Our robotics group shows how folding structures change shape, and so far it has only hand-folded models. We request the design of a shape-shifting modular cube robot for demonstrations and teaching.

1. One robot is to be built this year.
2. It consists of 32 hinged cubes that stay joined. It must lie as a flat slab, four cubes by eight, fold into a compact stack, and stand as a frame with openings through it.
3. It should go from shape to shape under its own power, with no hand on it.
4. Standing as an open frame, it carries 10 kg on its highest cubes.
5. Mass: 4 kg.
6. Lying flat, it fits a transport case of 750 x 450 x 150 mm inside, with everything that sticks out.
7. No cable to the robot in use. Our battery rules allow 3.7 V nominal only. It charges overnight, within 12 hours, from our 5 V micro-USB supplies.
8. It obeys our Bluetooth console. The console's stop button, or a lost radio link, must cut all drive power.
9. A battery can be changed without parting the cubes.
10. It works on a dry, smooth indoor floor, at room temperature.
11. Materials and bought parts should cost at most €2,500, tooling included.

Our workshop has lathes, mills, a saw, welding, filament and resin printers and an electronics bench. Outside firms nearby do moulding, casting, sheet metal, machining and circuit boards, and the usual dealers supply standard parts.

The designer's answer:

**What the shapes ask of the hinges**

Two cubes must lie face to face both when the slab is flat and when one is folded right over the other. Only an axis on their shared edge does that, so every hinge sits on an edge and turns through 180 degrees. A shaft inside a cube would need no cut-outs at the edge, but it loses one of the two closed positions.

An open chain is simplest to drive. But a hinge that lifts eight cubes in a row beyond it asks 1.15 kg x 9.81 x 0.326 m = 3.7 N m of one drive. I therefore close the cubes into rings. Eight cubes with eight hinges make a block, and four more hinges join four blocks. That gives 36 hinges, and a frame whose members share the load.

**Twenty-two drives, not thirty-six**

Within a ring the hinges move together, so not all need a motor. Driving the other 14 would add 14 x (60 + 30) g = 1.26 kg in servos and cells alone. I drive 22 hinges and put the rest on pins.

Cost settles the kind of drive. €2,500 over 22 driven hinges is about €110 each, for servo, battery, radio, brackets and a share of the cubes. Bus servos that report load would take too much of that. I choose a two-shaft digital servo of the 25 kg cm class: 2.45 N m at stall, 0.8 N m for continuous duty, 400 degrees a second unloaded. A current shunt on each circuit board reports load instead.

**Cube size**

The servo's fork is 56.8 mm over its screw heads. A 60 mm cube with 2 mm walls has only 56 mm inside. A 100 mm cube makes a slab 810 mm long, too long for the case. At 80 mm, with a pitch of 81.5 mm, the slab is 650 mm long and each cube has 76 mm inside for brackets and batteries.

**Folding within the torque**

In closed rings one servo can fight the others, so each is cut off at 1.5 N m. Folding the flat slab across its middle asks 2.3 kg x 9.81 x 0.163 m / 2 = 1.8 N m of each top servo, which is too much. If columns 7 and 8 are first folded back by 160 degrees, the lever shrinks to about 91 mm and the torque to 1.0 N m.

The same idea gets the robot upright. The rows stack, the feet fold in on top, and only then does the body curl into a tube. I estimate 1.3 N m at worst in a fold, for a moment.

The tube ends with columns 4 and 5 on the floor, while the open frame stands on columns 1 and 8. Between the two, the operator turns it over.

**A shaft on the cube's edge**

Half of the 20 mm wide servo stands out of its cube. A case bracket holds its far end, and a U bracket runs from discs on both shaft ends to the next cube. The second shaft end keeps the output from being loaded as a cantilever.

Both brackets are 2 mm aluminium 5052, cut by laser and bent. Milled ones would waste most of the block. The drive-side cheek of the U bracket takes the whole torque. It is worst where the cheek bends into the base and twists the sheet: 3 x 2,450 N mm / (20 mm x (2 mm)²) = 92 MPa in shear at stall, under the 110 or so at which this alloy yields. The close holes are drilled after bending, so that scatter in the bends doesn't move the shaft.

Each bracket sits on a printed shelf that runs from wall to wall, with a 3.5 mm tongue under the half that stands outside. Its screws stand in two rows 10 mm apart. From one row to the bracket's opposite edge is 15 mm, so stall torque alone pulls with 2.45 / 0.015 = 163 N. The inner row goes into heat-set inserts and the outer screw into a nut, because the tongue is too thin for an insert. Shelves are 7 mm thick under U brackets, 9 mm under case brackets, and 13 mm where one end takes the whole torque.

**Pinned hinges that leave room**

When the robot folds, some pinned edges come to lie on a driven one. Twelve pinned hinges therefore have their middle cut away and turn on two short 2 x 10 mm steel pins near the corners. The other two, at column 4, each sit in one post at the end of the edge, on a 3 x 20 mm pin. Grooved pins hold themselves in one knuckle and turn in the other, without clips.

**Thirty kinds of shell**

Notches, shelves and windows differ from cube to cube, and only two shells repeat. Moulding would need 30 tools for one robot. I print the shells in ABS with 2 mm walls and cut windows to save mass. Posts and rails behind the walls lead the torque round the notches. Printed layers are weaker across than along, so each shell gets its own print direction.

**One battery for each servo**

A servo at stall takes 6.6 V x 2.3 A = 15 W, which is up to 5.5 A from a sagging 3.7 V cell. A shared battery would have to send 22 x 5.5 = 121 A across moving hinges. Instead each servo has its own 1,500 mAh cell, radio controller and carrier board. The board has a 7 A fuse, a charger, a step-up converter and the switch that cuts the servo. Only thin three-wire leads cross the hinges, tied to printed saddles with slack for the full range. Six long ways take an extension, and one of them takes two.

Cells and boards sit on 12 printed racks, at most two of each on a rack. A loaded rack measures 49 mm across its ties and 39 mm over ties and plugs, so it passes the 50 mm bottom window. The cell's wires are pressed in by hand.

**Putting it together**

1. Solder the boards, and load and plug the racks outside the cubes.
2. Fit inserts and brackets to the shells, then servos into their U brackets, then the racks.
3. Join cubes in pairs, and pairs into rings. The last pair closes two hinges at once.
4. Join left and right rings at the base hinges, then front and back halves at the top hinges.
5. Lay and tie the leads, plugging each with its rack drawn out.

To change a cell, lay the slab on its back, undo two screws, draw the rack out and cut one tie.

**Check against the brief**

- One robot: met; nothing needs a mould or a press tool.
- 32 joined cubes and the three shapes: the shapes are met by the hinge layout. Every hinge is at 0 degrees in the slab, those between rows are at 180 in the stack, and side, mid and end hinges are at 90, 45 and 135 in the frame. That the cubes stay joined isn't shown until the stronger shells have passed their test.
- No hand on it: missed. The operator must turn the tube over. Holding it meanwhile asks an estimated 1.4 N m, close to the 1.5 N m cut-off and above the 0.8 N m for continuous duty, so it must be quick. The frame must instead open with columns 4 and 5 still on the floor, so that nobody holds a tube that may give way; its torques have to be worked out anew.
- 10 kg on the open frame: missed, as nothing yet holds the frame without drive power. I estimate 0.6 N m per servo at most on columns 1 and 8, against 0.8 N m continuous; standing on columns 4 and 5 needs its own sum. The tube must not carry this load. A stop or a lost link would drop it, so removable stays must first lock the frame; their strength has to be worked out.
- 4 kg: missed, at an estimated 4.6 kg. Servos and cells alone are 22 x 90 g = 2.0 kg. Can you accept that and what the stronger shells add? If not, I must seek folds with fewer drives before release. Both load each servo more, so I must first show that a fold's 1.3 N m stays under the 1.5 N m cut-off.
- Transport case: met, at about 650 x 370 x 117 mm over the lead loops, in 750 x 450 x 150 mm.
- No cable, 3.7 V: met, as each servo has a single 3.7 V cell on board.
- Overnight charge: to be tested. 1.5 Ah / 0.21 A is about 7 hours, plus the taper at the end. There are 22 sockets to plug in.
- Console and stop: to be tested. A switch on each board conducts only while its controller allows it, and 0.1 s without the console's heartbeat opens it. The servos have no brake, so the robot then sinks and can pinch a hand. I must work out how hard, and add damping or a barrier if it can hurt.
- Battery change: met, through the bottom windows: 49 x 39 mm of loaded rack in 50 x 50 mm.
- Indoor floor: to be tested. The robot slides on its lowest edges as it folds, and my torques assume a friction of 0.4. The cubes are open, so it suits dry rooms only. Room temperature suits ABS, which softens near 100 °C, but how warm the servos make their shelves has to be measured.
- €2,500: not costed. Plain servos, 14 undriven hinges, and printed and bent parts without moulds or press tools serve it. All parts, stays and outside work have to be priced before release.

The shells are the weakest link. At sharp corners I estimate 17 MPa across the layers during folds, against a strength of about 18, so the first folds must be slow and watched. A servo that fights the others up to its cut-off would use up that strength. Nobody should lift the robot by the thin window bars. The corners must be rounded and thickened until a test shell bears twice the cut-off torque, and the bars until they bear the robot's weight; both add mass.

The model that follows doesn't have these changes yet. Please hold its release until the frame opens without being turned over, the stays lock it, the stronger shells have passed their test, the sinking robot can't hurt a hand, and mass and cost are settled.

design.py (build123d, millimetres) builds the pieces and their assembly, and ends with product, the parts list, where each made piece names the folder of its shop programs. Its other words: bodies: what moves as one, the first standing still; joins: how the copies of a body hold; joints: a tree, each at 0 in the pose drawn; flexible: thin and springy; loops: pins that close a linkage; cables: drawn only; order: each copy with the way it comes from, and how far; show: about six seconds of the product at work; carries: the load of its use; yearly: how many are made in a year; spec: the ratings, loads, sizes and flows of such a product; drives: what moves each axis. Part 1 of 2:

FILE: design.py
"""Folding robot: 32 printed cubes on 36 edge hinges, 22 of them turned by servos.

In the flat slab, rows A to D lie side by side and columns 1 to 8 follow each other. U runs along a row,
V across the rows, W upward. Each cube is modelled about its middle, in these directions.
"""

import math
from collections import namedtuple
from functools import cache

from build123d import *


# ---------------------------------------------------------------- cubes
EDGE = 80
PITCH = 81.5  # every hinge axis is an edge of this lattice
WALL = 2
GAP = (PITCH - EDGE) / 2
INSIDE = EDGE / 2 - WALL
WINDOW, SHORT_WINDOW, WINDOW_R = 50, 30, 4
SLOT_L, SLOT_W = 58, 19
NOTCH_HALF = 30  # along the hinge
NOTCH_DEEP, NOTCH_MEDIUM, NOTCH_SHALLOW = 40, 35, 12
NOTCH_FOR_LEAD = 22  # takes the shaft end and the lead of the servo that folds onto it
NOTCH_FOR_TONGUE = 44  # the case bracket's tongue and its screw swing through it
GUSSET, SMALL_GUSSET = 13, 9  # behind knuckles, and behind the room for a neighbour's knuckles
SHELF_DEPTH, U_SHELF_T, CASE_SHELF_T, HEAVY_SHELF_T = 10, 7, 9, 13
SHELF_WEB, BOSS_W = 3.5, 9  # between its screws a U bracket's shelf is hardly twisted
TONGUE_T = 3.5  # carries the half of a bracket that stands out of the cube
SHOULDER, SHOULDER_Z = (3, 1.5, 5), 13  # two for each bracket, whose edge is pushed against them
CORE = PITCH / 2 - SHELF_DEPTH  # shelves and most posts stay outside it
ACCESS_D = 5  # for a driver
LEAD_IN = 0.3  # on bores, pegs and shaft ends

# ---------------------------------------------------------------- pinned hinges
KNUCKLE_D, KNUCKLE_PLAY = 5.2, 0.3
PIN_D, PIN_L, PIN_GROOVES, PIN_GROOVE_D = 2, 10, 3, 0.3  # ISO 8745: the grooved half bites into one knuckle, the other turns on the smooth half
PIN_PLAY = 0.2  # in the knuckle that turns
KNUCKLE_L = (PIN_L - KNUCKLE_PLAY) / 2
POST_KNUCKLE_D = 7  # at column 4 the whole hinge sits in one post
POST_PIN_D, POST_PIN_L = 3, 20  # ISO 8742: the grooved middle third bites into the middle knuckle, the outer two turn on the smooth ends

# ---------------------------------------------------------------- servo: two shafts, 25 kg cm, 25-tooth spline
SERVO_L, SERVO_W, SERVO_H, SERVO_R = 40, 20, 40.5, 2.5
SERVO_MIDDLE = 18
SERVO_BOSS_D, SERVO_BOSS_H = 11, 0.5
SPLINE_TEETH, SPLINE_D, SPLINE_ROOT_D, SPLINE_PLAY = 25, 5.9, 5.4, 0.04
GROMMET, GROMMET_Z = (7, 1.5, 3.5), -14  # where the lead leaves the shaft end of the case
JOURNAL_D, JOURNAL_L = 6, 6
STUB_D, STUB_TOP = 5.95, 23.2
IDLER_HEAD_D, IDLER_HEAD_H, IDLER_SCREW_L = 7.5, 1, 5
CASE_SCREW_X, CASE_SCREW_Y = 7.5, (13, 27.5)  # beside the case's middle, and back from the shaft
CASE_THREAD, CASE_THREAD_L, SHAFT_THREAD, SHAFT_THREAD_L = 2, 6, 3, 7

# ---------------------------------------------------------------- discs and brackets
DISC_D, DISC_T, DISC_CHAMFER = 20, 3.5, 0.5
HUB_D, HUB_H = 9, 0.5
DISC_PCD, DISC_HOLES, DISC_THREAD = 14, 4, 2.5
SPLINE_DEPTH, IDLER_BORE_D = 3, 6
# The idler floats on its stub, captive under its screw: 0.75 inward, which is the servo's play on its way into the fork,
# and IDLER_FLOAT outward. Its two screws then draw it out to the cheek, whatever the fork's width
IDLER_FLOAT, IDLER_RECESS_D = 0.3, 8
SHEET, BEND_R, BRACKET_W = 2, 2, 20
U_HALF, U_REACH, U_EYE_D = 27, 27, 7  # reach: from the shaft to the shelf
CHEEK_PLAY = 0.15  # takes up the scatter of the bends; the screws spring the cheeks in
CASE_HALF, CASE_REACH = SERVO_H / 2 + CHEEK_PLAY + SHEET, 37
CHEEK_H, CHEEK_R, CHEEK_EYE_D = 26.5, 1.5, 8.5
BASE_EYE_D = 5
SHELF_SCREW_D, SHELF_SCREW_L, SHELF_SCREW_Y = 3, 8, 5  # one row on each side of the hinge's plane
INSERT_D, INSERT_L, NUT_FLATS, NUT_H = 4, 5.7, 5.5, 1.5  # M3: heat-set insert, ISO 4035 nut
CLEAR_M3, FIT_M2, FIT_M2_5 = 3.4, 2.1, 2.6  # the close holes are drilled after bending, and put the shaft on the cube's edge within 0.1

# A bracket's seat, along the hinge: half the tongue's width, each row's holes, the screws into the shelf's inserts, and the one through the tongue.
Seat = namedtuple("Seat", "half holes inner outer")
U_SEAT, CASE_SEAT = Seat(23, (-14, 0, 14), (-14, 14), 0), Seat(19, (-5, 5), (-5,), 5)
DISC_Z = U_HALF - SHEET  # a disc's outer face

# ---------------------------------------------------------------- cell, board and their rack
CELL_L, CELL_W, CELL_T, CELL_R = 52, 22, 15, 3
BOARD_L, BOARD_W, BOARD_T, BOARD_R = 56, 22, 1.2, 1.5
BOARD_HOLES, BOARD_HOLE_D = ((-17.6, -1.2), (25, 7)), 3.2
MODULE_L, MODULE_W, MODULE_T, MODULE_X = 36, 18, 1.6, -10
HEADER_PITCH, HEADER_PINS, HEADER_ROWS, HEADER_H = 2.54, 14, 15.24, 2.54
CELL_SOCKET_AT, SERVO_SOCKET_AT = (18, -5.5), (16.5, 5.5)
CELL_PLUG_H, SERVO_PLUG_H = 16.5, 16  # mated
CELL_PLUG_PITCH, CELL_PIN_HOLE_D = 3.96, 1.7  # JST VH
RACK_T, RACK_BACK, RACK_DROP, RACK_PITCH = 1.6, 3, 6, 25
RACK_FLOOR, BAYS = RACK_DROP - EDGE / 2, (-RACK_PITCH / 2, RACK_PITCH / 2)
RACK_WINDOWS, RACK_WINDOW = (-6, 14), (16, 14)  # behind each cell
FOOT_T, EAR_W, EAR_REACH, EAR_PLAY = 4, 10, 32.5, 0.2  # the ears lie flush in two pockets beside the bottom window
RACK_SCREW_D, RACK_SCREW_L, RACK_SCREW_Y, RACK_HEAD_D, RACK_HEAD_H = 2.5, 8, 28.5, 4.4, 1.7
RACK_PILOT_D, RACK_BOSS_D, RACK_CLEAR_D, HEAD_PLAY = 2, 6, 2.8, 0.3
STAND_D, STAND_H, PEG_D = 5, 4, 2.8
TIE_W, TIE_T, TIE_X, TIE_PLAY = 3.6, 1, 10.5, 0.3
CELL_Z, BOARD_Z, EAR_Z = -RACK_T / 2, RACK_T / 2 + STAND_H, (EAR_W - RACK_T) / 2

# ---------------------------------------------------------------- wires
LEAD_WIRE_D, CELL_WIRE_D = 1.2, 1.4  # 22 AWG and 20 AWG
LEAD_COLOURS, CELL_COLOURS = ("#f07818", "#d02818", "#5a3020"), ("#d02818", "black")  # pulse, plus, minus; plus, minus
CELL_WIRE_Z, CELL_WIRE_BEND = -10, 5.5  # where the wires leave the cell's end, and their first bend
SADDLE_L, SADDLE_W, SADDLE_H, TUNNEL_L, TUNNEL_H = 8, 4, 3.4, 3, 1.4  # printed inside a wall, for a lead's tie
LEAD_TIE_W, LEAD_TIE_HEAD = 2.5, (4, 2.5)
RIBBON, COUPLER = (SADDLE_L, SADDLE_W, 1.4), (28, 9, 4)  # what a tie holds: three wires, or an extension's plug and socket

# ---------------------------------------------------------------- hinge map
U, V, W = Vector(1, 0, 0), Vector(0, 1, 0), Vector(0, 0, 1)
ROWS = "ABCD"
OUTER_SIDE = {"A": -V, "B": V, "C": -V, "D": V}
POSE = {"side": 90, "mid": 45, "end": 135, "top": 0, "base": 180}  # opening of each kind of hinge; 0 in the flat slab
OPENING = 180

# Driven: cube a carries the servo's case, cube b its U bracket; shift moves the servo along its axis.
# The case lies along the shared face and the bracket along the outer one; at the base they change places, to keep the lead off the floor.
# Pinned: the pins are tight in cube a. notches: how far each cube is cut back along its outer and its shared face.
Hinge = namedtuple("Hinge", "name a b kind driven shift span notches")


def named(a, b, kind):
    return f"{kind} {min(a, b)}{max(a, b)}"


def driven(a, b, kind, shift=0, span=None, case_notch=NOTCH_DEEP):
    span = span or (shift - NOTCH_HALF, shift + NOTCH_HALF)
    cuts = {a: (case_notch, CASE_REACH), b: (U_REACH, NOTCH_FOR_TONGUE)}
    return Hinge(named(a, b, kind), a, b, kind, True, shift, span, {cube: cut[::-1] if kind == "base" else cut for cube, cut in cuts.items()})


def pinned(a, b, kind, outer=(NOTCH_MEDIUM, NOTCH_MEDIUM), shared=NOTCH_DEEP, span=(-NOTCH_HALF, NOTCH_HALF)):
    return Hinge(named(a, b, kind), a, b, kind, False, 0, span, {a: (outer[0], shared), b: (outer[1], shared)})


END_SHIFT, TOP_SHIFT, BASE_SHIFT = 11, 13.5, 10
WHOLE_EDGE, UP_TO_POST = (-INSIDE, INSIDE), (-EDGE / 2, EDGE / 2 - POST_PIN_L)

SERVOS = [
    driven("A1", "A2", "side"), driven("A3", "A4", "side"), driven("A6", "A5", "side"), driven("A7", "A8", "side"),
    driven("C1", "C2", "side"), driven("C3", "C4", "side"), driven("C6", "C5", "side"), driven("C8", "C7", "side"),
    driven("D2", "D1", "side"), driven("D6", "D5", "side"),
    driven("A2", "A3", "mid"), driven("C2", "C3", "mid"), driven("B6", "B7", "mid"), driven("D6", "D7", "mid"),
    driven("B1", "A1", "end"), driven("D1", "C1", "end"),
    driven("B5", "A5", "end", END_SHIFT, WHOLE_EDGE), driven("D5", "C5", "end", END_SHIFT, WHOLE_EDGE),
    driven("A5", "A4", "top", -TOP_SHIFT, case_notch=NOTCH_MEDIUM), driven("D5", "D4", "top", TOP_SHIFT, case_notch=NOTCH_MEDIUM),
    driven("C1", "B1", "base", -BASE_SHIFT), driven("C8", "B8", "base", BASE_SHIFT),
]
PINNED = [
    pinned("B1", "B2", "side", (NOTCH_SHALLOW, NOTCH_MEDIUM)), pinned("B3", "B4", "side"), pinned("B5", "B6", "side"),
    pinned("B7", "B8", "side", (NOTCH_MEDIUM, NOTCH_SHALLOW)), pinned("D3", "D4", "side"), pinned("D7", "D8", "side"),
    pinned("B2", "B3", "mid", (40, 65), NOTCH_FOR_LEAD), pinned("D2", "D3", "mid", (40, 65), NOTCH_FOR_LEAD),
    pinned("A6", "A7", "mid", (45, 70), NOTCH_FOR_LEAD), pinned("C6", "C7", "mid", (45, 70), NOTCH_FOR_LEAD),
    pinned("B4", "A4", "end", span=UP_TO_POST), pinned("C4", "D4", "end", span=UP_TO_POST),
    pinned("A8", "B8", "end", shared=55), pinned("D8", "C8", "end", shared=55),
]
HINGES = {h.name: h for h in SERVOS + PINNED}
POSTS, PIN_PAIRS = [h for h in PINNED if h.span == UP_TO_POST], [h for h in PINNED if h.span != UP_TO_POST]
LOOP_PINS = ("end C8D8", "side B7B8", "end A4B4", "end C4D4", "side D3D4")  # each closes one of the five rings

SAME_SHELL = {"C3": "A3", "C6": "A6"}

# The cubes in which one end of a shelf takes a servo's whole torque
HEAVY = {"side A3A4": ("A4",), "side A5A6": ("A5",), "side C3C4": ("C4",), "side C5C6": ("C5",), "side D5D6": ("D5",),
         "top A4A5": ("A4", "A5"), "top D4D5": ("D4", "D5")}

# Cubes whose top takes a top servo when a block is folded double: toward the servo, length of the cut, shift.
TOP_SERVO_ROOM = {"B4": (U, NOTCH_MEDIUM, TOP_SHIFT), "B5": (-U, NOTCH_SHALLOW, TOP_SHIFT),
                  "C4": (U, NOTCH_MEDIUM, -TOP_SHIFT), "C5": (-U, NOTCH_SHALLOW, -TOP_SHIFT)}

# Cubes whose outer side takes a base servo when their side hinge is folded double: toward that hinge, height of the recess.
BASE_SERVO_ROOM = {"B2": (-U, NOTCH_MEDIUM), "B7": (U, NOTCH_MEDIUM), "C2": (-U, NOTCH_SHALLOW), "C7": (U, NOTCH_SHALLOW)}

# Cubes with a rack: the way its boards face
RACKS = {
    "A2": (V, ("side A1A2", "mid A2A3")), "A3": (U, ("side A3A4",)), "A5": (V, ("top A4A5", "end A5B5")),
    "A6": (U, ("side A5A6", "side A7A8")), "B2": (-V, ("end A1B1", "base B1C1")), "B6": (-V, ("mid B6B7", "base B8C8")),
    "C2": (V, ("side C1C2", "mid C2C3")), "C3": (U, ("side C3C4",)), "C6": (U, ("side C5C6", "side C7C8")),
    "D2": (U, ("end C1D1", "side D1D2")), "D5": (U, ("top D4D5", "end C5D5")), "D6": (-U, ("side D5D6", "mid D6D7")),
}

# From each servo to its plug: the cubes that the lead runs through, with points along U, V and W in each, and its tie there.
# Each stretch over a hinge has slack for its whole range, and the last tie for drawing the rack out.
# A servo's lead is 300 long; the six longer ways take an extension
Tie = namedtuple("Tie", "face a b heading load", defaults=[RIBBON])
LEAD_WAYS = {
    "side A1A2": {"A1": [(43, -61, 9)], "A2": [(-25, -31, -19), (-26, -20, -33), (-33, 1, -23), Tie("bottom", -32, 22, V), (-15, 35, -6), (-10, 30, 5)]},
    "side A3A4": {"A3": [(25, -60, -9), (26, -18, -26), (27, -4, -30), Tie("bottom", 28, 20, V), (34, 34, -10), (32, 15, 6)]},
    "side A5A6": {"A6": [(-25, -62, -20), (-18, -29, -22), (7, -33, -25), (25, -37, -26), Tie("far", -22, -28, V), (35, -6, -23), (34, 4, -7)]},
    "side A7A8": {"A7": [(25, -61, -7), (24, -29, -23), (7, -29, -30), Tie("front", -2, -4, W, COUPLER), (-7, -27, 24), (-16, 1, 28)],
                  "A6": [(35, 16, 19), (34, 25, 8), Tie("far", 28, -10, -W), (29, 3, -27), (33, -14, -1)]},
    "side C1C2": {"C1": [(43, -61, 9)], "C2": [(-25, -31, -19), (-26, -20, -33), (-33, 1, -23), Tie("bottom", -32, 22, V), (-15, 35, -6), (-10, 30, 5)]},
    "side C3C4": {"C3": [(25, -60, -9), (26, -19, -25), (27, -4, -30), Tie("bottom", 28, 20, V), (34, 34, -10), (32, 15, 6)]},
    "side C5C6": {"C6": [(-26, -62, -20), (-18, -29, -21), (4, -30, -20), (25, -37, -25), Tie("far", -22, -28, V), (36, -1, -15), (32, 5, 2)]},
    "side C7C8": {"C8": [(-37, -61, -10)],
                  "C7": [(24, -52, 15), (22, -27, 23), (30, -18, 28), Tie("far", 8, 30, V, COUPLER), (0, 34, 27), (-22, 29, 27)],
                  "C6": [(28, 26, 21), (34, 28, 1), Tie("far", 28, -10, -W), (29, 3, -27), (33, -14, -2)]},
    "side D1D2": {"D2": [(-26, 61, -7), (-23, 35, -18), (-13, 27, -23), Tie("back", 12, -26, U), (33, 17, -14), (34, 3, -4)]},
    "side D5D6": {"D6": [(-24, 60, -10), (-25, 25, -24), (-26, 14, -28), Tie("bottom", -28, -12, -V), (-31, -28, -23), (-33, -22, -4)]},
    "mid A2A3": {"A2": [(29, -12, 60), (27, -21, 26), (27, -17, -3), Tie("far", 6, -10, V), (25, 34, -12), (18, 35, 4)]},
    "mid C2C3": {"C2": [(24, 22, 64), (20, 21, 35), (24, 25, 15), Tie("back", 28, -20, -W), (5, 34, -34), (-2, 33, -16)]},
    "mid B6B7": {"B6": [(31, -11, 61), (27, -24, 25), (27, -30, 7), Tie("front", 28, -20, -W), (5, -34, -34), (-3, -34, -14)]},
    "mid D6D7": {"D6": [(29, -9, 61), (19, -22, 31), (3, -30, 14), Tie("front", -6, -8, -W), (-10, -28, -25), (-20, -13, -27)]},
    "end A1B1": {"B1": [(3, -35, 64), (-23, -18, 28), (-29, 0, 28), Tie("top", -2, 12, U, COUPLER), (27, 16, 33), (33, 23, 19)],
                 "B2": [(-34, 22, -9), (-34, 11, -19), Tie("near", -4, -18, -V), (-27, -27, -13), (-10, -36, -1)]},
    "end C1D1": {"D1": [(-6, -32, 62), (-23, -20, 28), (-29, -2, 29), Tie("top", -4, 6, U, COUPLER), (25, 24, 23), (26, 50, 18)],
                 "D2": [(-27, 49, -7), (-24, 29, -15), Tie("back", 16, -4, W), (25, 32, 25), (36, 15, 24)]},
    "end A5B5": {"B5": [(3, -36, 62)], "A5": [(28, 23, 45), (31, 23, 19), (25, 26, 4), Tie("back", 24, -16, -W), (13, 33, -32), (0, 32, -21)]},
    "end C5D5": {"D5": [(-29, -32, 61), (-32, -24, 23), (-24, -26, -3), Tie("front", -4, -10, U), (30, -27, -15), (36, -20, 1)]},
    "top A4A5": {"A5": [(-24, 20, 62), (-21, 31, 24), (-26, 33, 3), Tie("back", -28, -16, -W), (-21, 33, -31), (-8, 31, -28)]},
    "top D4D5": {"D5": [(-28, 20, 62), (-24, 30, 43), (-24, 33, 34), Tie("back", -24, 22, -W), (-11, 27, -4), (16, 23, -32)]},
    "base B1C1": {"C1": [(-7, -63, -45)],
                  "B1": [(-34, 26, -13), (-30, 30, 12), Tie("back", -2, 20, U, COUPLER), (20, 31, 18), (31, 27, 10)],
                  "B2": [(-41, 20, -9), (-36, 7, -9), Tie("near", -8, -8, -V), (-31, -31, -17), (-14, -34, -12)]},
    "base B8C8": {"C8": [(15, -63, -47)],
                  "B8": [(32, 26, -13), (21, 31, 7), Tie("back", 2, 12, -U), (-9, 33, 12), (-26, 29, 12)],
                  "B7": [(36, 13, 15), (17, -18, 22), Tie("top", 0, 8, V, COUPLER), (-10, 35, 25), (-23, 24, 22)],
                  "B6": [(46, -12, 60), (2, -27, 32), Tie("front", -18, 28, -U), (-36, -16, 0), (-24, -35, -18)]},
}
TIES = [(cube, stop) for cubes in LEAD_WAYS.values() for cube, stops in cubes.items() for stop in stops if isinstance(stop, Tie)]
LEAD_TIES, COUPLER_TIES = ([(cube, tie) for cube, tie in TIES if tie.load == load] for load in (RIBBON, COUPLER))


# ---------------------------------------------------------------- frames
def site(cube):
    return Vector(int(cube[1]), ROWS.index(cube[0]), 0)


def other(hinge, cube):
    return hinge.b if cube == hinge.a else hinge.a


def edge_frame(toward, out):
    """On a lattice edge: x toward the next cube, y out of the slab, z along the edge. The cube lies at x < 0, y < 0."""
    return Plane((toward + out) * PITCH / 2, x_dir=toward, z_dir=toward.cross(out))


def hinge_frame(hinge, cube):
    out = {"side": OUTER_SIDE[cube[0]], "base": -W}.get(hinge.kind, W)
    return edge_frame(site(other(hinge, cube)) - site(cube), out)


def along(frame, *sizes):
    """Sizes along U, V or W as z values of an edge frame."""
    return [size * sum(frame.z_dir) for size in sizes]


def rack_frame(cube):
    """In the middle of the rack's plate: x upward, z toward the boards."""
    facing = RACKS[cube][0]
    return Plane(-facing * RACK_BACK - W * RACK_DROP, x_dir=W, z_dir=facing)


def shelf_frame(hinge, cube):
    on_outer_face = (cube == hinge.b) != (hinge.kind == "base")
    face = hinge_frame(hinge, cube).location * (Location() if on_outer_face else Rot(0, 0, 90) * Rot(180, 0, 0))
    return face * Pos(-(U_REACH if cube == hinge.b else CASE_REACH), 0, 0)


def seat_face(hinge, cube):
    """Under the middle of a bracket: x along the hinge, y out of the cube, z toward the shaft."""
    place = shelf_frame(hinge, cube)
    return place * Plane((0, 0, *along(Plane(place), hinge.shift)), x_dir=(0, 0, -1), z_dir=(1, 0, 0)).location


def pinned_ends(hinge):
    return EDGE / 2 - POST_PIN_L if hinge.span == UP_TO_POST else -EDGE / 2, EDGE / 2


def knuckles(hinge):
    """Each cube's knuckles along the edge. Cube a has the outer ones, but in a post the middle one."""
    first, last = pinned_ends(hinge)
    outer = [(first, first + KNUCKLE_L), (last - KNUCKLE_L, last)]
    inner = [(first + PIN_L - KNUCKLE_L, first + PIN_L), (last - PIN_L, last - PIN_L + KNUCKLE_L)]
    return {hinge.a: [(inner[0][0], inner[1][1])], hinge.b: outer} if hinge in POSTS else {hinge.a: outer, hinge.b: inner}


def pin_hole(hinge, cube):
    return (POST_PIN_D if hinge in POSTS else PIN_D) + PIN_PLAY * (cube == hinge.b)


def knuckle_size(hinge):
    return POST_KNUCKLE_D if hinge in POSTS else KNUCKLE_D


def seat_of(hinge, cube):
    return U_SEAT if cube == hinge.b else CASE_SEAT


def inward(hinge):
    """The side of its brackets that lies on the shelves."""
    return 1 if hinge.kind == "base" else -1


def case_screw_x(hinge):
    """Between blocks the driver reaches only the pair of holes inside the cube, elsewhere only the pair outside it."""
    return CASE_SCREW_X * inward(hinge) * (1 if hinge.kind in ("top", "base") else -1)


# ---------------------------------------------------------------- features of the shells
def block(frame, x, y, z):
    """A box between two x, two y and two z of a frame."""
    return frame * Pos(min(x), min(y), min(z)) * Solid.make_box(*(abs(b - a) for a, b in (x, y, z)))


def rod(frame, d, z):
    return frame * Pos(0, 0, min(z)) * Solid.make_cylinder(d / 2, abs(z[1] - z[0]))


@cache
def gusset(size, length):
    with BuildPart() as part:
        with BuildSketch():
            Polygon((-GAP, -GAP), (GAP - size, -GAP), (-GAP, GAP - size), align=None)
        extrude(amount=length / 2, both=True)
    return part.part


@cache
def knuckle(size, length, bore):
    """It blends into both faces of the cube's corner."""
    proud = -KNUCKLE_PLAY / 2
    with BuildPart() as part:
        with BuildSketch():
            Circle(size / 2)
            Polygon((proud, proud), (-size / 2, proud), (-size, -GAP), (-GAP, -size), (proud, -size / 2), align=None)
        extrude(amount=length / 2, both=True)
        Hole(bore / 2)
        chamfer(part.edges().filter_by(GeomType.CIRCLE).group_by(SortBy.RADIUS)[0], LEAD_IN)
    return part.part


@cache
def shelf(seat, shift, thickness):
    """A bracket's seat, at x = 0 and under the wall at y = 0. It runs from wall to wall, and hands the servo's torque on to both."""
    with BuildPart() as part:
        with Locations((0, -GAP, 0)):
            Box(thickness, SHELF_DEPTH - GAP, 2 * INSIDE, align=(Align.MAX, Align.MAX, Align.CENTER))
        with Locations((0, -GAP, shift)):
            Box(TONGUE_T, BRACKET_W / 2 + GAP, 2 * seat.half, align=(Align.MAX, Align.MIN, Align.CENTER))
        with Locations([(0, -BRACKET_W / 2, shift + side * SHOULDER_Z) for side in (-1, 1)]):
            Box(*SHOULDER, align=(Align.CENTER, Align.MAX, Align.CENTER))
        if thickness == U_SHELF_T and not shift:
            first, second = seat.inner
            add(block(Plane.XY, (-thickness, -SHELF_WEB), (-SHELF_DEPTH, -GAP - WALL), (first + BOSS_W / 2, second - BOSS_W / 2)), mode=Mode.SUBTRACT)
    return part.part


def seat_holes(hinge, cube):
    """For the inserts, through the tongue, and the eye behind a servo's case."""
    seat, face = seat_of(hinge, cube), seat_face(hinge, cube)
    holes = [rod(face * Pos(z, SHELF_SCREW_Y), CLEAR_M3, (-TONGUE_T, 0)) for z in seat.holes]
    holes += [rod(face * Pos(z, -SHELF_SCREW_Y), INSERT_D, (-U_SHELF_T, 0)) for z in seat.inner]
    return holes + [rod(face, BASE_EYE_D, (-CASE_SHELF_T, 0))] * (seat == CASE_SEAT)


@cache
def rack_seats():
    """Two bosses beside the bottom window, and what is cut out of them: the pockets for the rack's ears, and the screws' pilots"""
    under, half = RACK_FLOOR + FOOT_T, EAR_W / 2 + EAR_PLAY
    screws = [Plane((under, side * RACK_SCREW_Y, EAR_Z), z_dir=(1, 0, 0)) for side in (-1, 1)]
    grip = (0, RACK_SCREW_L - FOOT_T + RACK_HEAD_H + HEAD_PLAY)
    cups = [block(Pos(0, 0, EAR_Z), (RACK_FLOOR, under + RACK_T), (side * WINDOW / 2, side * (EAR_REACH + EAR_PLAY + RACK_T)), (-half - RACK_T, half + RACK_T))
            for side in (-1, 1)]
    pocket = block(Pos(0, 0, EAR_Z), (RACK_FLOOR, under), (-EAR_REACH - EAR_PLAY, EAR_REACH + EAR_PLAY), (-half, half))
    return cups + [rod(screw, RACK_BOSS_D, grip) for screw in screws], [pocket] + [rod(screw, RACK_PILOT_D, grip) for screw in screws]


def centred(frame, z):
    return frame * Pos(0, 0, sum(z) / 2)


def notches(hinge, cube):
    """The cut along a hinge's edge, and a shallow one through the end wall where the servo is moved up to it."""
    frame, (outer, shared) = hinge_frame(hinge, cube), hinge.notches[cube]
    cuts = [block(frame, (-outer, 0), (-shared, 0), along(frame, *(max(-INSIDE, min(INSIDE, z)) for z in hinge.span)))]
    return cuts + [shallow_cut(frame, outer, hinge.shift)] * (hinge.shift != 0 and hinge.kind != "base")


def shallow_cut(frame, length, shift):
    return block(frame, (-length, 0), (-NOTCH_SHALLOW, 0), along(frame, shift - NOTCH_HALF, shift + NOTCH_HALF))


def edge_ends(hinge, cube):
    """The stretches of a hinge's edge that stay on each side of its notch."""
    ends = [(-EDGE / 2, hinge.span[0]), (hinge.span[1], EDGE / 2)]
    return [along(hinge_frame(hinge, cube), low, high) for low, high in ends if high - low > WALL]


def gussets(hinge, cube):
    if hinge.driven and (hinge.shift or cube == hinge.b):
        return []
    size = SMALL_GUSSET if hinge.driven else GUSSET
    return [centred(hinge_frame(hinge, cube), z) * gusset(size, abs(z[1] - z[0])) for z in edge_ends(hinge, cube)]


def base_servo_recess(cube):
    """Its walls, and what is cut out of them: the room for the servo, and a deeper one for its lead."""
    toward, height = BASE_SERVO_ROOM[cube]
    frame, depth = edge_frame(OUTER_SIDE[cube[0]], -W), (PITCH - WINDOW) / 2 - WALL
    start, past_lead, end = along(frame, *(sum(toward) * u for u in (NOTCH_HALF - BASE_SHIFT, -GROMMET_Z - BASE_SHIFT - GROMMET[0], -EDGE / 2)))
    walls = block(frame, (-depth - WALL, -GAP), (-height - WALL, -GAP), (start, end))
    return walls, [block(frame, (-deep, 0), (-height, 0), (start, stop)) for deep, stop in ((depth, end), (NOTCH_FOR_LEAD, past_lead))]


def reliefs(hinge, cube):
    frame, room = hinge_frame(hinge, cube), knuckle_size(hinge) + 2 * KNUCKLE_PLAY
    if not hinge.driven:  # the other cube's knuckles, and the pins
        return ([rod(frame, room, along(frame, low - KNUCKLE_PLAY, high + KNUCKLE_PLAY)) for low, high in knuckles(hinge)[other(hinge, cube)]]
                + [rod(frame, pin_hole(hinge, hinge.b) + 3 * LEAD_IN, (-EDGE / 2, EDGE / 2))])
    if hinge.kind == "base":  # a way in for the inner case screws, from the side hinge's notch
        inner_wall = along(frame, *(math.copysign(z, -hinge.shift) for z in (INSIDE, EDGE / 2)))
        across = (-CASE_SCREW_X + ACCESS_D / 2, NOTCH_HALF - PITCH / 2)
        return [block(frame, (-x - ACCESS_D / 2, -x + ACCESS_D / 2), across, inner_wall) for x in CASE_SCREW_Y if cube == hinge.a]
    if cube == hinge.b:  # the knuckles of the hinge that shares this edge, and a way in for the disc screws
        return [block(frame, (-room / 2, 0), (-(DISC_PCD + ACCESS_D) / 2, 0), z) for z in edge_ends(hinge, cube) if hinge.kind != "top"]
    if hinge.kind == "top":  # a way in for the case screws
        outer_wall = along(frame, *(math.copysign(z, hinge.shift) for z in (INSIDE, EDGE / 2)))
        return [rod(frame * Pos(case_screw_x(hinge), -y), ACCESS_D, outer_wall) for y in CASE_SCREW_Y]
    return [rod(frame, room, z) for z in edge_ends(hinge, cube) if not hinge.shift]


def bracket_seat(hinge, cube):
    place, seat = shelf_frame(hinge, cube), seat_of(hinge, cube)
    thickness = HEAVY_SHELF_T if cube in HEAVY.get(hinge.name, ()) else U_SHELF_T if seat == U_SEAT else CASE_SHELF_T
    return place * shelf(seat, *along(Plane(place), hinge.shift), thickness)


def pin_seats(hinge, cube):
    frame = hinge_frame(hinge, cube)
    return [centred(frame, along(frame, low, high)) * knuckle(knuckle_size(hinge), round(high - low, 2), pin_hole(hinge, cube))
            for low, high in knuckles(hinge)[cube]]


# Each face's drawing plane, in the middle of its wall: (V, W) on the ends, (U, W) on the sides, (U, V) on top and bottom.
MID_WALL = (EDGE - WALL) / 2
FACES = {"near": Plane(-U * MID_WALL, V, U), "far": Plane(U * MID_WALL, V, U),
         "front": Plane(-V * MID_WALL, U, -V), "back": Plane(V * MID_WALL, U, -V),
         "bottom": Plane(-W * MID_WALL, U, W), "top": Plane(W * MID_WALL, U, W)}


def tie_frame(tie):
    """On the inside of its wall: x along the lead, z into the cube."""
    inside = -FACES[tie.face].origin.normalized()
    return Plane(FACES[tie.face].from_local_coords((tie.a, tie.b)) + inside * WALL / 2, x_dir=tie.heading, z_dir=inside)


@cache
def saddle():
    with BuildPart() as part:
        with BuildSketch(Plane.XZ):
            Rectangle(SADDLE_L, SADDLE_H, align=(Align.CENTER, Align.MIN))
            Rectangle(TUNNEL_L, TUNNEL_H, align=(Align.CENTER, Align.MIN), mode=Mode.SUBTRACT)
        extrude(amount=SADDLE_W / 2, both=True)
    return part.part


def opening(*corners, radius=0):
    with BuildSketch() as sketch:
        Polygon(*corners, align=None)
        if radius:
            fillet(sketch.vertices(), radius)
    return sketch.sketch


def pane(a0, a1, b0, b1, radius=0):
    (a0, a1), (b0, b1) = sorted((a0, a1)), sorted((b0, b1))
    return opening((a0, b0), (a1, b0), (a1, b1), (a0, b1), radius=radius)


def window(a, b, length, width):
    return pane(a - length / 2, a + length / 2, b - width / 2, b + width / 2, WINDOW_R)


def slot(a):
    return window(a, 0, SLOT_W, SLOT_L)


def cross_slot(b):
    return window(0, b, SLOT_L, SLOT_W)


def corner(a, b, length, width):
    """Cuts a wall's corner away; a, b: its signs; length, width: from the lattice edges."""
    return pane(a * (PITCH / 2 - length), a * PITCH / 2, b * (PITCH / 2 - width), b * PITCH / 2)


SQUARE = window(0, 0, WINDOW, WINDOW)
OPEN = pane(-INSIDE, INSIDE, -INSIDE, INSIDE)
FRAME = window(0, 0, 68, 68)
LOW_SLOT = cross_slot(-22)
FAR_WINDOW = window(19, 0, SHORT_WINDOW, WINDOW)
TWO_WINDOWS = [window(side * 18, -20, 26, 22) for side in (-1, 1)]
HIGH_CUT = window(0, -6, WINDOW, 38)  # runs into the notch above it
LOW_PAIR = [pane(-34, -6, -34, -6), pane(6, 34, -34, -6)]
TRUSS = [opening((-35, -3), (-35, -31), (-16, -3)), opening((-33, -33), (5, -33), (-14, -5)), opening((-12, -3), (7, -31), (7, -3)),
         pane(9, 36, -36, -3), pane(-INSIDE, 16, 0, INSIDE)]

# Posts and rails stand behind the walls and lead each servo's torque round the notches: from and to along U, V and W
WALL_TO_WALL, LOWER_HALF = (-INSIDE, INSIDE), (-INSIDE, 0)
LOW_SIDE, HIGH_SIDE, LOW_EDGE, HIGH_EDGE = (-INSIDE, -CORE), (CORE, INSIDE), (-INSIDE, -34), (34, INSIDE)
SILL = LOW_EDGE, (-INSIDE, -SLOT_L / 2)
U_SEAT_AT, PAST_TONGUE = PITCH / 2 - U_REACH, NOTCH_FOR_TONGUE - PITCH / 2
CORNER_BLOCK = (14, INSIDE), (-5, U_SEAT_AT), HIGH_SIDE  # joins the shelves of a side and an end hinge
PEDESTAL_POST = (28, INSIDE), LOW_SIDE, LOWER_HALF

# A boss stays where a notch would cut into the wall round an insert
END_INSERT_AT = END_SHIFT + min(U_SEAT.inner)
END_INSERT_BOSS = (END_INSERT_AT - BOSS_W / 2, END_INSERT_AT + BOSS_W / 2), (U_SEAT_AT - U_SHELF_T, U_SEAT_AT), (CORE, PITCH / 2)


def shell(cube, bottom=(SQUARE,), posts=(), insert_boss=None, **faces):
    """A hollow cube with its windows and posts, the seats and notches of its hinges, its saddles and its rack's seats."""
    own = [h for h in HINGES.values() if cube in (h.a, h.b)]
    with BuildPart() as part:
        Box(EDGE, EDGE, EDGE)
        Box(2 * INSIDE, 2 * INSIDE, 2 * INSIDE, mode=Mode.SUBTRACT)
        for face, windows in dict(faces, bottom=bottom).items():
            with BuildSketch(FACES[face]):
                add(windows)
        extrude(amount=WALL / 2, both=True, mode=Mode.SUBTRACT)
        add([bracket_seat(h, cube) for h in own if h.driven] + [block(Plane.XY, *post) for post in posts])
        if cube in BASE_SERVO_ROOM:
            walls, room = base_servo_recess(cube)
            add(walls)
            add(room, mode=Mode.SUBTRACT)
        add([cut - block(Plane.XY, *insert_boss) if insert_boss else cut for h in own for cut in notches(h, cube)], mode=Mode.SUBTRACT)
        if cube in TOP_SERVO_ROOM:
            toward, length, shift = TOP_SERVO_ROOM[cube]
            add(shallow_cut(edge_frame(toward, W), length, shift), mode=Mode.SUBTRACT)
        add([solid for h in own for solid in gussets(h, cube)])
        add([cut for h in own for cut in reliefs(h, cube)], mode=Mode.SUBTRACT)
        add([hole for h in own if h.driven for hole in seat_holes(h, cube)], mode=Mode.SUBTRACT)
        add([seat for h in own if not h.driven for seat in pin_seats(h, cube)])
        for tie in (tie for holder, tie in TIES if holder == cube):
            add(tie_frame(tie) * saddle())
        if cube in RACKS:
            bosses, pockets = rack_seats()
            add([rack_frame(cube) * boss for boss in bosses])
            add([rack_frame(cube) * pocket for pocket in pockets], mode=Mode.SUBTRACT)
    return part.part


# ---------------------------------------------------------------- row A
def make_cube_a1():
    return shell("A1", near=[OPEN], far=[slot(22)], back=[HIGH_CUT], top=[cross_slot(-20)], posts=[CORNER_BLOCK])


SECOND_IN_ROW = dict(near=[slot(22)], far=[LOW_SLOT], front=[slot(19)], back=[SQUARE], top=[slot(-22)])


def make_cube_a2():
    return shell("A2", **SECOND_IN_ROW)


def make_cube_a3():
    return shell("A3", near=[LOW_SLOT], far=[slot(22)], back=[SQUARE], top=[slot(15)])


def make_cube_a4():
    return shell("A4", near=[*LOW_PAIR, corner(1, 1, NOTCH_MEDIUM, NOTCH_DEEP)], front=[slot(21)],
                 far=[pane(-34, 0, -20, -3), pane(3, 30, -20, -3), pane(-34, 0, -35, -23), pane(3, 30, -35, -23)],
                 posts=[((-1, 11), LOW_SIDE, (12, INSIDE)), ((0, INSIDE), *SILL), (HIGH_EDGE, WALL_TO_WALL, (-3, 0)), (HIGH_EDGE, LOW_EDGE, WALL_TO_WALL),
                        (HIGH_SIDE, HIGH_SIDE, WALL_TO_WALL), (HIGH_SIDE, WALL_TO_WALL, (-INSIDE, -35)),
                        (LOW_EDGE, (PAST_TONGUE, PITCH / 2 - NOTCH_MEDIUM), WALL_TO_WALL)])


def make_cube_a5():
    return shell("A5", near=[pane(-34, 2, -35, -8), pane(5, 32, -35, -8), corner(1, 1, U_REACH, CASE_REACH)], front=[slot(-12)],
                 far=[pane(-INSIDE, 11, -INSIDE, INSIDE), pane(11, 36, -INSIDE, -2), corner(1, 1, U_REACH, NOTCH_DEEP)],
                 posts=[((28, INSIDE), (9, U_SEAT_AT), (-7, INSIDE)), ((28, INSIDE), (9, INSIDE), (-8, 0)), (HIGH_SIDE, HIGH_EDGE, LOWER_HALF),
                        ((4, U_SEAT_AT), (-INSIDE, 9), HIGH_SIDE), ((-INSIDE, 2), LOW_SIDE, SILL[1]), (LOW_SIDE, LOW_SIDE, LOWER_HALF)],
                 insert_boss=END_INSERT_BOSS)


def make_cube_a6():
    return shell("A6", near=[slot(22)], far=[SQUARE], front=[slot(21)], back=[FAR_WINDOW])


def make_cube_a7():
    return shell("A7", near=[SQUARE], far=[slot(22)], front=[slot(-16)], back=[SQUARE])


def make_cube_a8():
    return shell("A8", near=[FRAME], far=[FRAME], front=[slot(21)])


# ---------------------------------------------------------------- row B
BASE_BAR = 4, PITCH / 2 - NOTCH_HALF
BASE_END_B = [pane(-INSIDE, BASE_BAR[0], -34, INSIDE), pane(BASE_BAR[1], INSIDE, -1, INSIDE), corner(1, -1, NOTCH_HALF, U_REACH)]
END_SERVO_POSTS = [((-INSIDE, -NOTCH_HALF), (-INSIDE, -35), WALL_TO_WALL), (HIGH_EDGE, LOW_SIDE, (-22, 18))]


def make_cube_b1():
    return shell("B1", near=BASE_END_B, far=[slot(-20)], front=[LOW_SLOT], posts=[((20, INSIDE), HIGH_SIDE, (-INSIDE, -10)), *END_SERVO_POSTS])


def make_cube_b2():
    return shell("B2", near=[slot(-22)], far=[SQUARE], front=[SQUARE])


def make_cube_b3():
    return shell("B3", near=[SQUARE], far=[slot(-22)], front=[SQUARE])


def make_cube_b4():
    return shell("B4", near=[FRAME, corner(-1, 1, NOTCH_MEDIUM, NOTCH_DEEP)], front=[LOW_SLOT], back=[window(19, -6, 26, WINDOW)], top=[pane(-30, 10, -10, 30)],
                 far=[pane(-16, 33, -33, INSIDE), pane(-26, -16, -33, 0)],
                 posts=[((-4, 2), HIGH_SIDE, WALL_TO_WALL), (HIGH_EDGE, WALL_TO_WALL, (-INSIDE, -33)), (HIGH_EDGE, (-30, -26), (-INSIDE, 24))])


def make_cube_b5():
    end, sill = [FRAME, corner(-1, 1, NOTCH_DEEP, CASE_REACH)], (-INSIDE, -NOTCH_HALF)
    spine = [((-9, 2), HIGH_SIDE, WALL_TO_WALL), ((-9, INSIDE), HIGH_EDGE, HIGH_SIDE), ((-9, INSIDE), (29, INSIDE), sill)]
    return shell("B5", near=end, far=end, front=[LOW_SLOT], back=[window(-22, -3, SLOT_W, WINDOW)],
                 posts=[*spine, ((NOTCH_HALF, INSIDE), WALL_TO_WALL, sill), PEDESTAL_POST])


def make_cube_b6():
    return shell("B6", near=[slot(-22)], far=[LOW_SLOT], front=[SQUARE], back=[slot(12)], top=[slot(-15)])


SEVENTH_IN_ROW = dict(near=[window(0, -4, WINDOW, WINDOW)], far=[slot(-22)], front=[SQUARE], back=[slot(-16)], top=[slot(22)])


def make_cube_b7():
    return shell("B7", **SEVENTH_IN_ROW, posts=[(HIGH_EDGE, WALL_TO_WALL, LOW_SIDE), (HIGH_EDGE, (-6, 2), WALL_TO_WALL), ((10, INSIDE), (-INSIDE, -WINDOW / 2), (-INSIDE, -36.5))])


def make_cube_b8():
    return shell("B8", near=[OPEN], far=BASE_END_B, posts=[((-INSIDE, -20), HIGH_SIDE, (-INSIDE, -10)), ((-30, -24), HIGH_EDGE, (-10, INSIDE))])


# ---------------------------------------------------------------- row C
BASE_END_C = [pane(2, INSIDE, -INSIDE, INSIDE), pane(-INSIDE, -1, 2, INSIDE), corner(-1, -1, CASE_REACH, NOTCH_DEEP)]
LADDER = [pane(8, 36, -36, -18), pane(8, 32, -7, 7), pane(8, 36, 18, 36)]
UNDER_ACCESS = LOWER_HALF, (-INSIDE, -36)  # a rail under the ways in for the base servo's case screws


def make_cube_c1():
    return shell("C1", near=BASE_END_C, far=LADDER, back=[HIGH_CUT], top=[cross_slot(-14)], bottom=[cross_slot(16)], posts=[CORNER_BLOCK, (HIGH_EDGE, *UNDER_ACCESS)])


def make_cube_c2():
    return shell("C2", **SECOND_IN_ROW, posts=[((25, INSIDE), (-28, -20), (-INSIDE, -31))])


def make_cube_c4():
    return shell("C4", near=[OPEN, corner(1, 1, NOTCH_MEDIUM, NOTCH_DEEP)], far=TRUSS, front=[slot(16)], back=TWO_WINDOWS, bottom=[window(0, 0, 44, 44)],
                 posts=[((20, 26), HIGH_EDGE, (-12, INSIDE)), ((20, INSIDE), HIGH_SIDE, (-9, 4)), (HIGH_SIDE, HIGH_EDGE, LOWER_HALF),
                        (HIGH_SIDE, WALL_TO_WALL, (-3, 0)), (HIGH_SIDE, LOW_SIDE, WALL_TO_WALL), ((-7, INSIDE), LOW_SIDE, SILL[1])])


def make_cube_c5():
    bar = PAST_TONGUE, 7
    return shell("C5", near=[pane(-INSIDE, 34, -34, -2), pane(-INSIDE, INSIDE, 2, INSIDE), corner(1, 1, U_REACH, NOTCH_DEEP)],
                 far=[pane(bar[1], 35, -33, -9), pane(bar[1], 35, -5, 12), pane(bar[1], PITCH / 2, 16, CORE), pane(-INSIDE, bar[0], -33, INSIDE),
                      corner(1, 1, U_REACH, 25)],
                 front=[slot(-19)], back=TWO_WINDOWS, top=[cross_slot(-24)],
                 posts=[((26, INSIDE), bar, WALL_TO_WALL), (HIGH_SIDE, (bar[1], INSIDE), (-9, -5)), (LOW_EDGE, LOW_EDGE, (-10, 20)),
                        ((SLOT_L / 2, INSIDE), (-INSIDE, U_SEAT_AT), (NOTCH_HALF, INSIDE)), ((0, INSIDE), LOW_SIDE, (NOTCH_HALF, INSIDE))])


def make_cube_c7():
    return shell("C7", near=[SQUARE], far=[slot(22)], front=[slot(-20)], back=[SQUARE], posts=[((-INSIDE, -22), (-28, -20), (-INSIDE, -31))])


def make_cube_c8():
    return shell("C8", near=LADDER, far=BASE_END_C, bottom=[cross_slot(16)], posts=[(LOW_EDGE, *UNDER_ACCESS)])


# ---------------------------------------------------------------- row D
def make_cube_d1():
    return shell("D1", near=[OPEN], far=[slot(-20)], front=[LOW_SLOT], posts=END_SERVO_POSTS)


def make_cube_d2():
    return shell("D2", near=[slot(-22)], far=[SQUARE], front=[SQUARE])


def make_cube_d3():
    return shell("D3", near=[SQUARE], far=[slot(-22)], front=[SQUARE])


def make_cube_d4():
    return shell("D4", near=[*LOW_PAIR, corner(-1, 1, NOTCH_MEDIUM, NOTCH_DEEP)], far=[LOW_SLOT], back=[window(20, -23, 26, 20)],
                 posts=[((-5, 5), HIGH_SIDE, WALL_TO_WALL), ((5, 13), HIGH_SIDE, (12, INSIDE)), (LOW_SIDE, (-5, 1), WALL_TO_WALL),
                        (LOW_SIDE, LOWER_HALF, (-6, 0)), ((20, 26), LOW_EDGE, (-22, INSIDE)), ((0, INSIDE), HIGH_EDGE, (-11, -3))])


def make_cube_d5():
    end_cut = corner(-1, 1, NOTCH_DEEP, CASE_REACH)
    return shell("D5", near=[LOW_SLOT, end_cut], far=[OPEN, end_cut], front=[LOW_SLOT],
                 posts=[PEDESTAL_POST, (LOW_SIDE, HIGH_SIDE, LOWER_HALF), ((-INSIDE, 2), HIGH_SIDE, (-12, -3))])


def make_cube_d6():
    return shell("D6", near=[slot(-22)], far=[cross_slot(-25)], front=[FAR_WINDOW], back=[slot(15)], posts=[(HIGH_EDGE, LOW_EDGE, (-25, 20))])


def make_cube_d7():
    return shell("D7", **SEVENTH_IN_ROW)


def make_cube_d8():
    return shell("D8", near=[FRAME], far=[FRAME], back=[slot(21)], posts=[(LOW_EDGE, LOW_EDGE, WALL_TO_WALL)])


# ---------------------------------------------------------------- rack and brackets
STANDING = (Align.CENTER, Align.CENTER, Align.MIN)

def make_rack():
    """Cells lie on its flat side, boards on its rails and pegs. It is loaded and plugged outside its cube, and slides in through the bottom window"""
    length, width = BOARD_L / 2 - RACK_FLOOR, RACK_PITCH + BOARD_W
    pegs = [(x, y + bay) for bay in BAYS for x, y in BOARD_HOLES]
    with BuildPart() as part:
        with BuildSketch(Plane.XY.offset(CELL_Z)):
            with Locations((RACK_FLOOR, 0)):
                Rectangle(length, width, align=(Align.MIN, Align.CENTER))
            with Locations((TIE_X, 0)):
                Rectangle(TIE_W + 2 * TIE_PLAY, RACK_PITCH - BOARD_W, mode=Mode.SUBTRACT)
            with Locations([(x, y) for x in RACK_WINDOWS for y in BAYS]):
                Rectangle(*RACK_WINDOW, mode=Mode.SUBTRACT)
        extrude(amount=RACK_T)
        with BuildSketch(Plane.XY.offset(CELL_Z)):  # rails under the boards' edges, the foot, and a stand round each peg
            with Locations([(RACK_FLOOR, bay + side * (BOARD_W - RACK_T) / 2) for bay in BAYS for side in (-1, 1)]):
                Rectangle(length, RACK_T, align=(Align.MIN, Align.CENTER))
            with Locations((RACK_FLOOR, 0)):
                Rectangle(FOOT_T, width, align=(Align.MIN, Align.CENTER))
            with Locations(pegs):
                Circle(STAND_D / 2)
        extrude(amount=BOARD_Z - CELL_Z)
        with BuildSketch(Plane.XY.offset(BOARD_Z)):
            with Locations(pegs):
                Circle(PEG_D / 2)
        extrude(amount=BOARD_T)
        chamfer(part.edges().group_by(Axis.Z)[-1], LEAD_IN)
        ear = EAR_REACH - width / 2 + 2 * RACK_T
        with Locations([(RACK_FLOOR + FOOT_T / 2, side * (EAR_REACH - ear / 2), EAR_Z) for side in (-1, 1)]):
            Box(FOOT_T, ear, EAR_W)
        with Locations([Plane((RACK_FLOOR, side * RACK_SCREW_Y, EAR_Z), z_dir=(-1, 0, 0)) for side in (-1, 1)]):
            CounterBoreHole(RACK_CLEAR_D / 2, RACK_HEAD_D / 2 + HEAD_PLAY, RACK_HEAD_H + HEAD_PLAY, FOOT_T)
    return part.part


def channel(half, height):
    """A bent U about z, standing on z = 0, BRACKET_W wide."""
    with BuildSketch(Plane.XZ) as section:
        Rectangle(2 * half, height, align=(Align.CENTER, Align.MIN))
        fillet(section.vertices().group_by(Axis.Y)[0], BEND_R + SHEET)
        with Locations((0, SHEET)):
            RectangleRounded(2 * (half - SHEET), 2 * height, BEND_R, align=(Align.CENTER, Align.MIN), mode=Mode.SUBTRACT)
    extrude(section.sketch, BRACKET_W / 2, both=True)


def make_u_bracket():
    with BuildPart() as part:
        channel(U_HALF, U_REACH)
        for x in (-U_HALF, U_HALF - SHEET):
            with BuildSketch(Plane.YZ.offset(x)):
                with Locations((0, U_REACH)):
                    Circle(BRACKET_W / 2)
            extrude(amount=SHEET)
        with BuildSketch(Plane.YZ):
            with Locations((0, U_REACH)):
                Circle(U_EYE_D / 2)
                with PolarLocations(DISC_PCD / 2, DISC_HOLES):
                    Circle(FIT_M2_5 / 2)
        extrude(amount=U_HALF, both=True, mode=Mode.SUBTRACT)
        with BuildSketch():
            with Locations([(x, side * SHELF_SCREW_Y) for x in U_SEAT.holes for side in (-1, 1)]):
                Circle(CLEAR_M3 / 2)
        extrude(amount=SHEET, mode=Mode.SUBTRACT)
    return part.part


def make_case_bracket():
    with BuildPart() as part:
        channel(CASE_HALF, CHEEK_H)
        fillet(part.edges().filter_by(Axis.X).group_by(Axis.Z)[-1], CHEEK_R)
        with BuildSketch(Plane.YZ):
            with Locations((0, CASE_REACH - sum(CASE_SCREW_Y) / 2)):
                Circle(CHEEK_EYE_D / 2)
            with Locations([(side * CASE_SCREW_X, CASE_REACH - y) for y in CASE_SCREW_Y for side in (-1, 1)]):
                Circle(FIT_M2 / 2)
        extrude(amount=CASE_HALF, both=True, mode=Mode.SUBTRACT)
        with BuildSketch():
            Circle(BASE_EYE_D / 2)
            with Locations([(x, side * SHELF_SCREW_Y) for x in CASE_SEAT.holes for side in (-1, 1)]):
                Circle(CLEAR_M3 / 2)
        extrude(amount=SHEET, mode=Mode.SUBTRACT)
    return part.part


def make_board():
    with BuildPart() as part:
        with BuildSketch():
            RectangleRounded(BOARD_L, BOARD_W, BOARD_R)
            with Locations(*BOARD_HOLES):
                Circle(BOARD_HOLE_D / 2, mode=Mode.SUBTRACT)
            with Locations(CELL_SOCKET_AT), GridLocations(0, CELL_PLUG_PITCH, 1, 2):
                Circle(CELL_PIN_HOLE_D / 2, mode=Mode.SUBTRACT)
        extrude(amount=BOARD_T)
    return part.part


# ---------------------------------------------------------------- bought: the servo, about its shaft, with the case toward -y
CASE_HOLES = [(side * CASE_SCREW_X, -y) for y in CASE_SCREW_Y for side in (-1, 1)]
SPLINE_TOP = DISC_Z - DISC_T - HUB_H + SPLINE_DEPTH


def servo_slice(z0, z1):
    with BuildSketch(Plane.XY.offset(z0)) as outline:
        with Locations((0, (SERVO_W - SERVO_L) / 2)):
            RectangleRounded(SERVO_W, SERVO_L, SERVO_R)
    extrude(outline.sketch, z1 - z0)


def servo_cover(side):
    face = side * SERVO_H / 2
    servo_slice(side * SERVO_MIDDLE / 2, face)
    add([rod(Pos(*hole), CASE_THREAD, (face, face - side * CASE_THREAD_L)) for hole in CASE_HOLES], mode=Mode.SUBTRACT)


def spline(play=0):
    """Corners of the 25-tooth servo spline."""
    radii = [(SPLINE_D + play) / 2, (SPLINE_ROOT_D + play) / 2] * SPLINE_TEETH
    return [(r * math.cos(k * math.pi / SPLINE_TEETH), r * math.sin(k * math.pi / SPLINE_TEETH)) for k, r in enumerate(radii)]


def disc_blank():
    """The face that the U bracket lies on is z = 0; the hub points up, to the servo."""
    flange = Cylinder(DISC_D / 2, DISC_T, align=STANDING)
    chamfer(flange.edges().filter_by(GeomType.CIRCLE), DISC_CHAMFER)
    Cylinder(HUB_D / 2, DISC_T + HUB_H, align=STANDING)
    with PolarLocations(DISC_PCD / 2, DISC_HOLES):
        Hole(DISC_THREAD / 2)


def make_drive_disc():
    with BuildPart() as part:
        disc_blank()
        with BuildSketch(Plane.XY.offset(DISC_T + HUB_H)):
            Polygon(*spline(SPLINE_PLAY), align=None)
        extrude(amount=-SPLINE_DEPTH, mode=Mode.SUBTRACT)
        with Locations((0, 0, DISC_T + HUB_H)):
            CounterSinkHole(CLEAR_M3 / 2, SPLINE_D / 2 + LEAD_IN, counter_sink_angle=90)
    return part.part


def make_idler_disc():
    with BuildPart() as part:
        disc_blank()
        with Locations(Rot(180, 0, 0)):
            CounterBoreHole(IDLER_BORE_D / 2, IDLER_RECESS_D / 2, DISC_Z - STUB_TOP + IDLER_FLOAT)
    return part.part


def make_servo_case():
    with BuildPart() as part:
        servo_slice(-SERVO_MIDDLE / 2, SERVO_MIDDLE / 2)
    return part.part


def make_servo_gear_cover():
    with BuildPart() as part:
        servo_cover(1)
        add(rod(Plane.XY, SERVO_BOSS_D, (SERVO_H / 2, SERVO_H / 2 + SERVO_BOSS_H)))
        with Locations((0, 0, SERVO_H / 2 + SERVO_BOSS_H)):
            Hole(JOURNAL_D / 2, JOURNAL_L)
    return part.part


def make_servo_bottom_cover():
    with BuildPart() as part:
        servo_cover(-1)
        add(rod(Plane.XY, STUB_D, (-SERVO_H / 2, -STUB_TOP)))
        add(rod(Plane.XY, SHAFT_THREAD, (-STUB_TOP, SHAFT_THREAD_L - STUB_TOP)), mode=Mode.SUBTRACT)
        with Locations((0, SERVO_W / 2, GROMMET_Z)):
            Box(*GROMMET, align=(Align.CENTER, Align.MIN, Align.CENTER))
    return part.part


def make_servo_output():
    shoulder = SERVO_H / 2 + SERVO_BOSS_H
    with BuildPart() as part:
        with Locations((0, 0, shoulder - JOURNAL_L)):
            Cylinder(JOURNAL_D / 2, JOURNAL_L, align=STANDING)
        with BuildSketch(Plane.XY.offset(shoulder)):
            Polygon(*spline(), align=None)
        extrude(amount=SPLINE_TOP - shoulder)
        with Locations((0, 0, SPLINE_TOP)):
            Hole(SHAFT_THREAD / 2, SHAFT_THREAD_L)
    return part.part


# ---------------------------------------------------------------- bought: electrics and fasteners
def make_cell():
    with BuildPart() as part:
        with BuildSketch(Plane.YZ):
            RectangleRounded(CELL_W, CELL_T, CELL_R, align=(Align.CENTER, Align.MAX))
        extrude(amount=CELL_L / 2, both=True)
    return part.part


def make_controller():
    usb = (Align.MIN, Align.CENTER, Align.CENTER)
    with BuildPart() as part:
        with GridLocations(0, HEADER_ROWS, 1, 2):
            Box(HEADER_PINS * HEADER_PITCH, HEADER_PITCH, HEADER_H, align=STANDING)
        with Locations((0, 0, HEADER_H)):
            Box(MODULE_L, MODULE_W, MODULE_T, align=STANDING)
        with Locations((MODULE_L / 4, 0, HEADER_H + MODULE_T)):
            Box(15.5, 10.5, 2, align=STANDING)  # radio
        with Locations((-MODULE_L / 2, 0, HEADER_H + MODULE_T + 1.3)):
            Box(5, 7.5, 2.6, align=usb)  # micro-USB B socket
            Box(4, 6.9, 1.8, align=usb, mode=Mode.SUBTRACT)
    return part.part


def make_cell_connector():
    """JST B2P-VH header with its VHR-2N plug, about the pins."""
    beside = (Align.MIN, Align.CENTER, Align.MIN)
    with BuildPart() as part:
        with Locations((-4.8, 0, 0)):
            Box(6.8, 7.9, CELL_PLUG_H, align=beside)
            Box(8.5, 5.5, 9.4, align=beside)  # the header's catch
        with Locations((2, 0, 6)):
            Box(3.7, 4, CELL_PLUG_H - 6, align=beside)  # the plug's latch
    return part.part


def make_servo_connector():
    """Molex KK 254 header with its plug, about the pins."""
    with BuildPart() as part:
        Box(5.8, 7.6, 3.3, align=STANDING)
        with Locations((0.5, 0, SERVO_PLUG_H)):
            Box(4.8, 8.1, 12.7, align=(Align.CENTER, Align.CENTER, Align.MAX))
        with Locations((-2.4, 0, 0)):
            Box(1, 5.1, 11.7, align=STANDING)  # key
    return part.part


def make_cable_tie():
    """Drawn tight round cell, rack and board."""
    low, high = CELL_Z - CELL_T, BOARD_Z + BOARD_T
    with BuildPart() as part:
        with BuildSketch(Plane.YZ) as band:
            with Locations((0, (low + high) / 2)):
                Rectangle(CELL_W + 2 * TIE_T, high - low + 2 * TIE_T)
            fillet(band.vertices().group_by(Axis.Y)[0], CELL_R + TIE_T)
            fillet(band.vertices().group_by(Axis.Y)[-1], TIE_T)
            with BuildSketch(mode=Mode.SUBTRACT) as bundle:
                with Locations((0, (low + high) / 2)):
                    Rectangle(CELL_W, high - low)
                fillet(bundle.vertices().group_by(Axis.Y)[0], CELL_R)
            with Locations((0, high + TIE_T)):
                Rectangle(5, 3, align=(Align.CENTER, Align.MIN))  # head
        extrude(amount=TIE_W / 2, both=True)
    return part.part


def saddle_tie(load):
    """Through a saddle's tunnel, and drawn tight over what lies on it."""
    _, width, height = load
    half = [(SADDLE_W / 2, TUNNEL_H), (width / 2, SADDLE_H), (width / 2, SADDLE_H + height)]
    corners = half + [(-y, z) for y, z in reversed(half)]
    with BuildPart() as part:
        with BuildSketch(Plane.YZ):
            Polygon(*corners, align=None)
            offset(amount=TIE_T)
            Polygon(*corners, align=None, mode=Mode.SUBTRACT)
            with Locations((0, SADDLE_H + height + TIE_T)):
                Rectangle(*LEAD_TIE_HEAD, align=(Align.CENTER, Align.MIN))
        extrude(amount=LEAD_TIE_W / 2, both=True)
    return part.part


def make_lead_tie():
    return saddle_tie(RIBBON)


def make_coupler_tie():
    return saddle_tie(COUPLER)


def make_coupler():
    """A servo's JR plug, locked in the socket of its extension."""
    with BuildPart() as part:
        Box(*COUPLER)
    return part.part
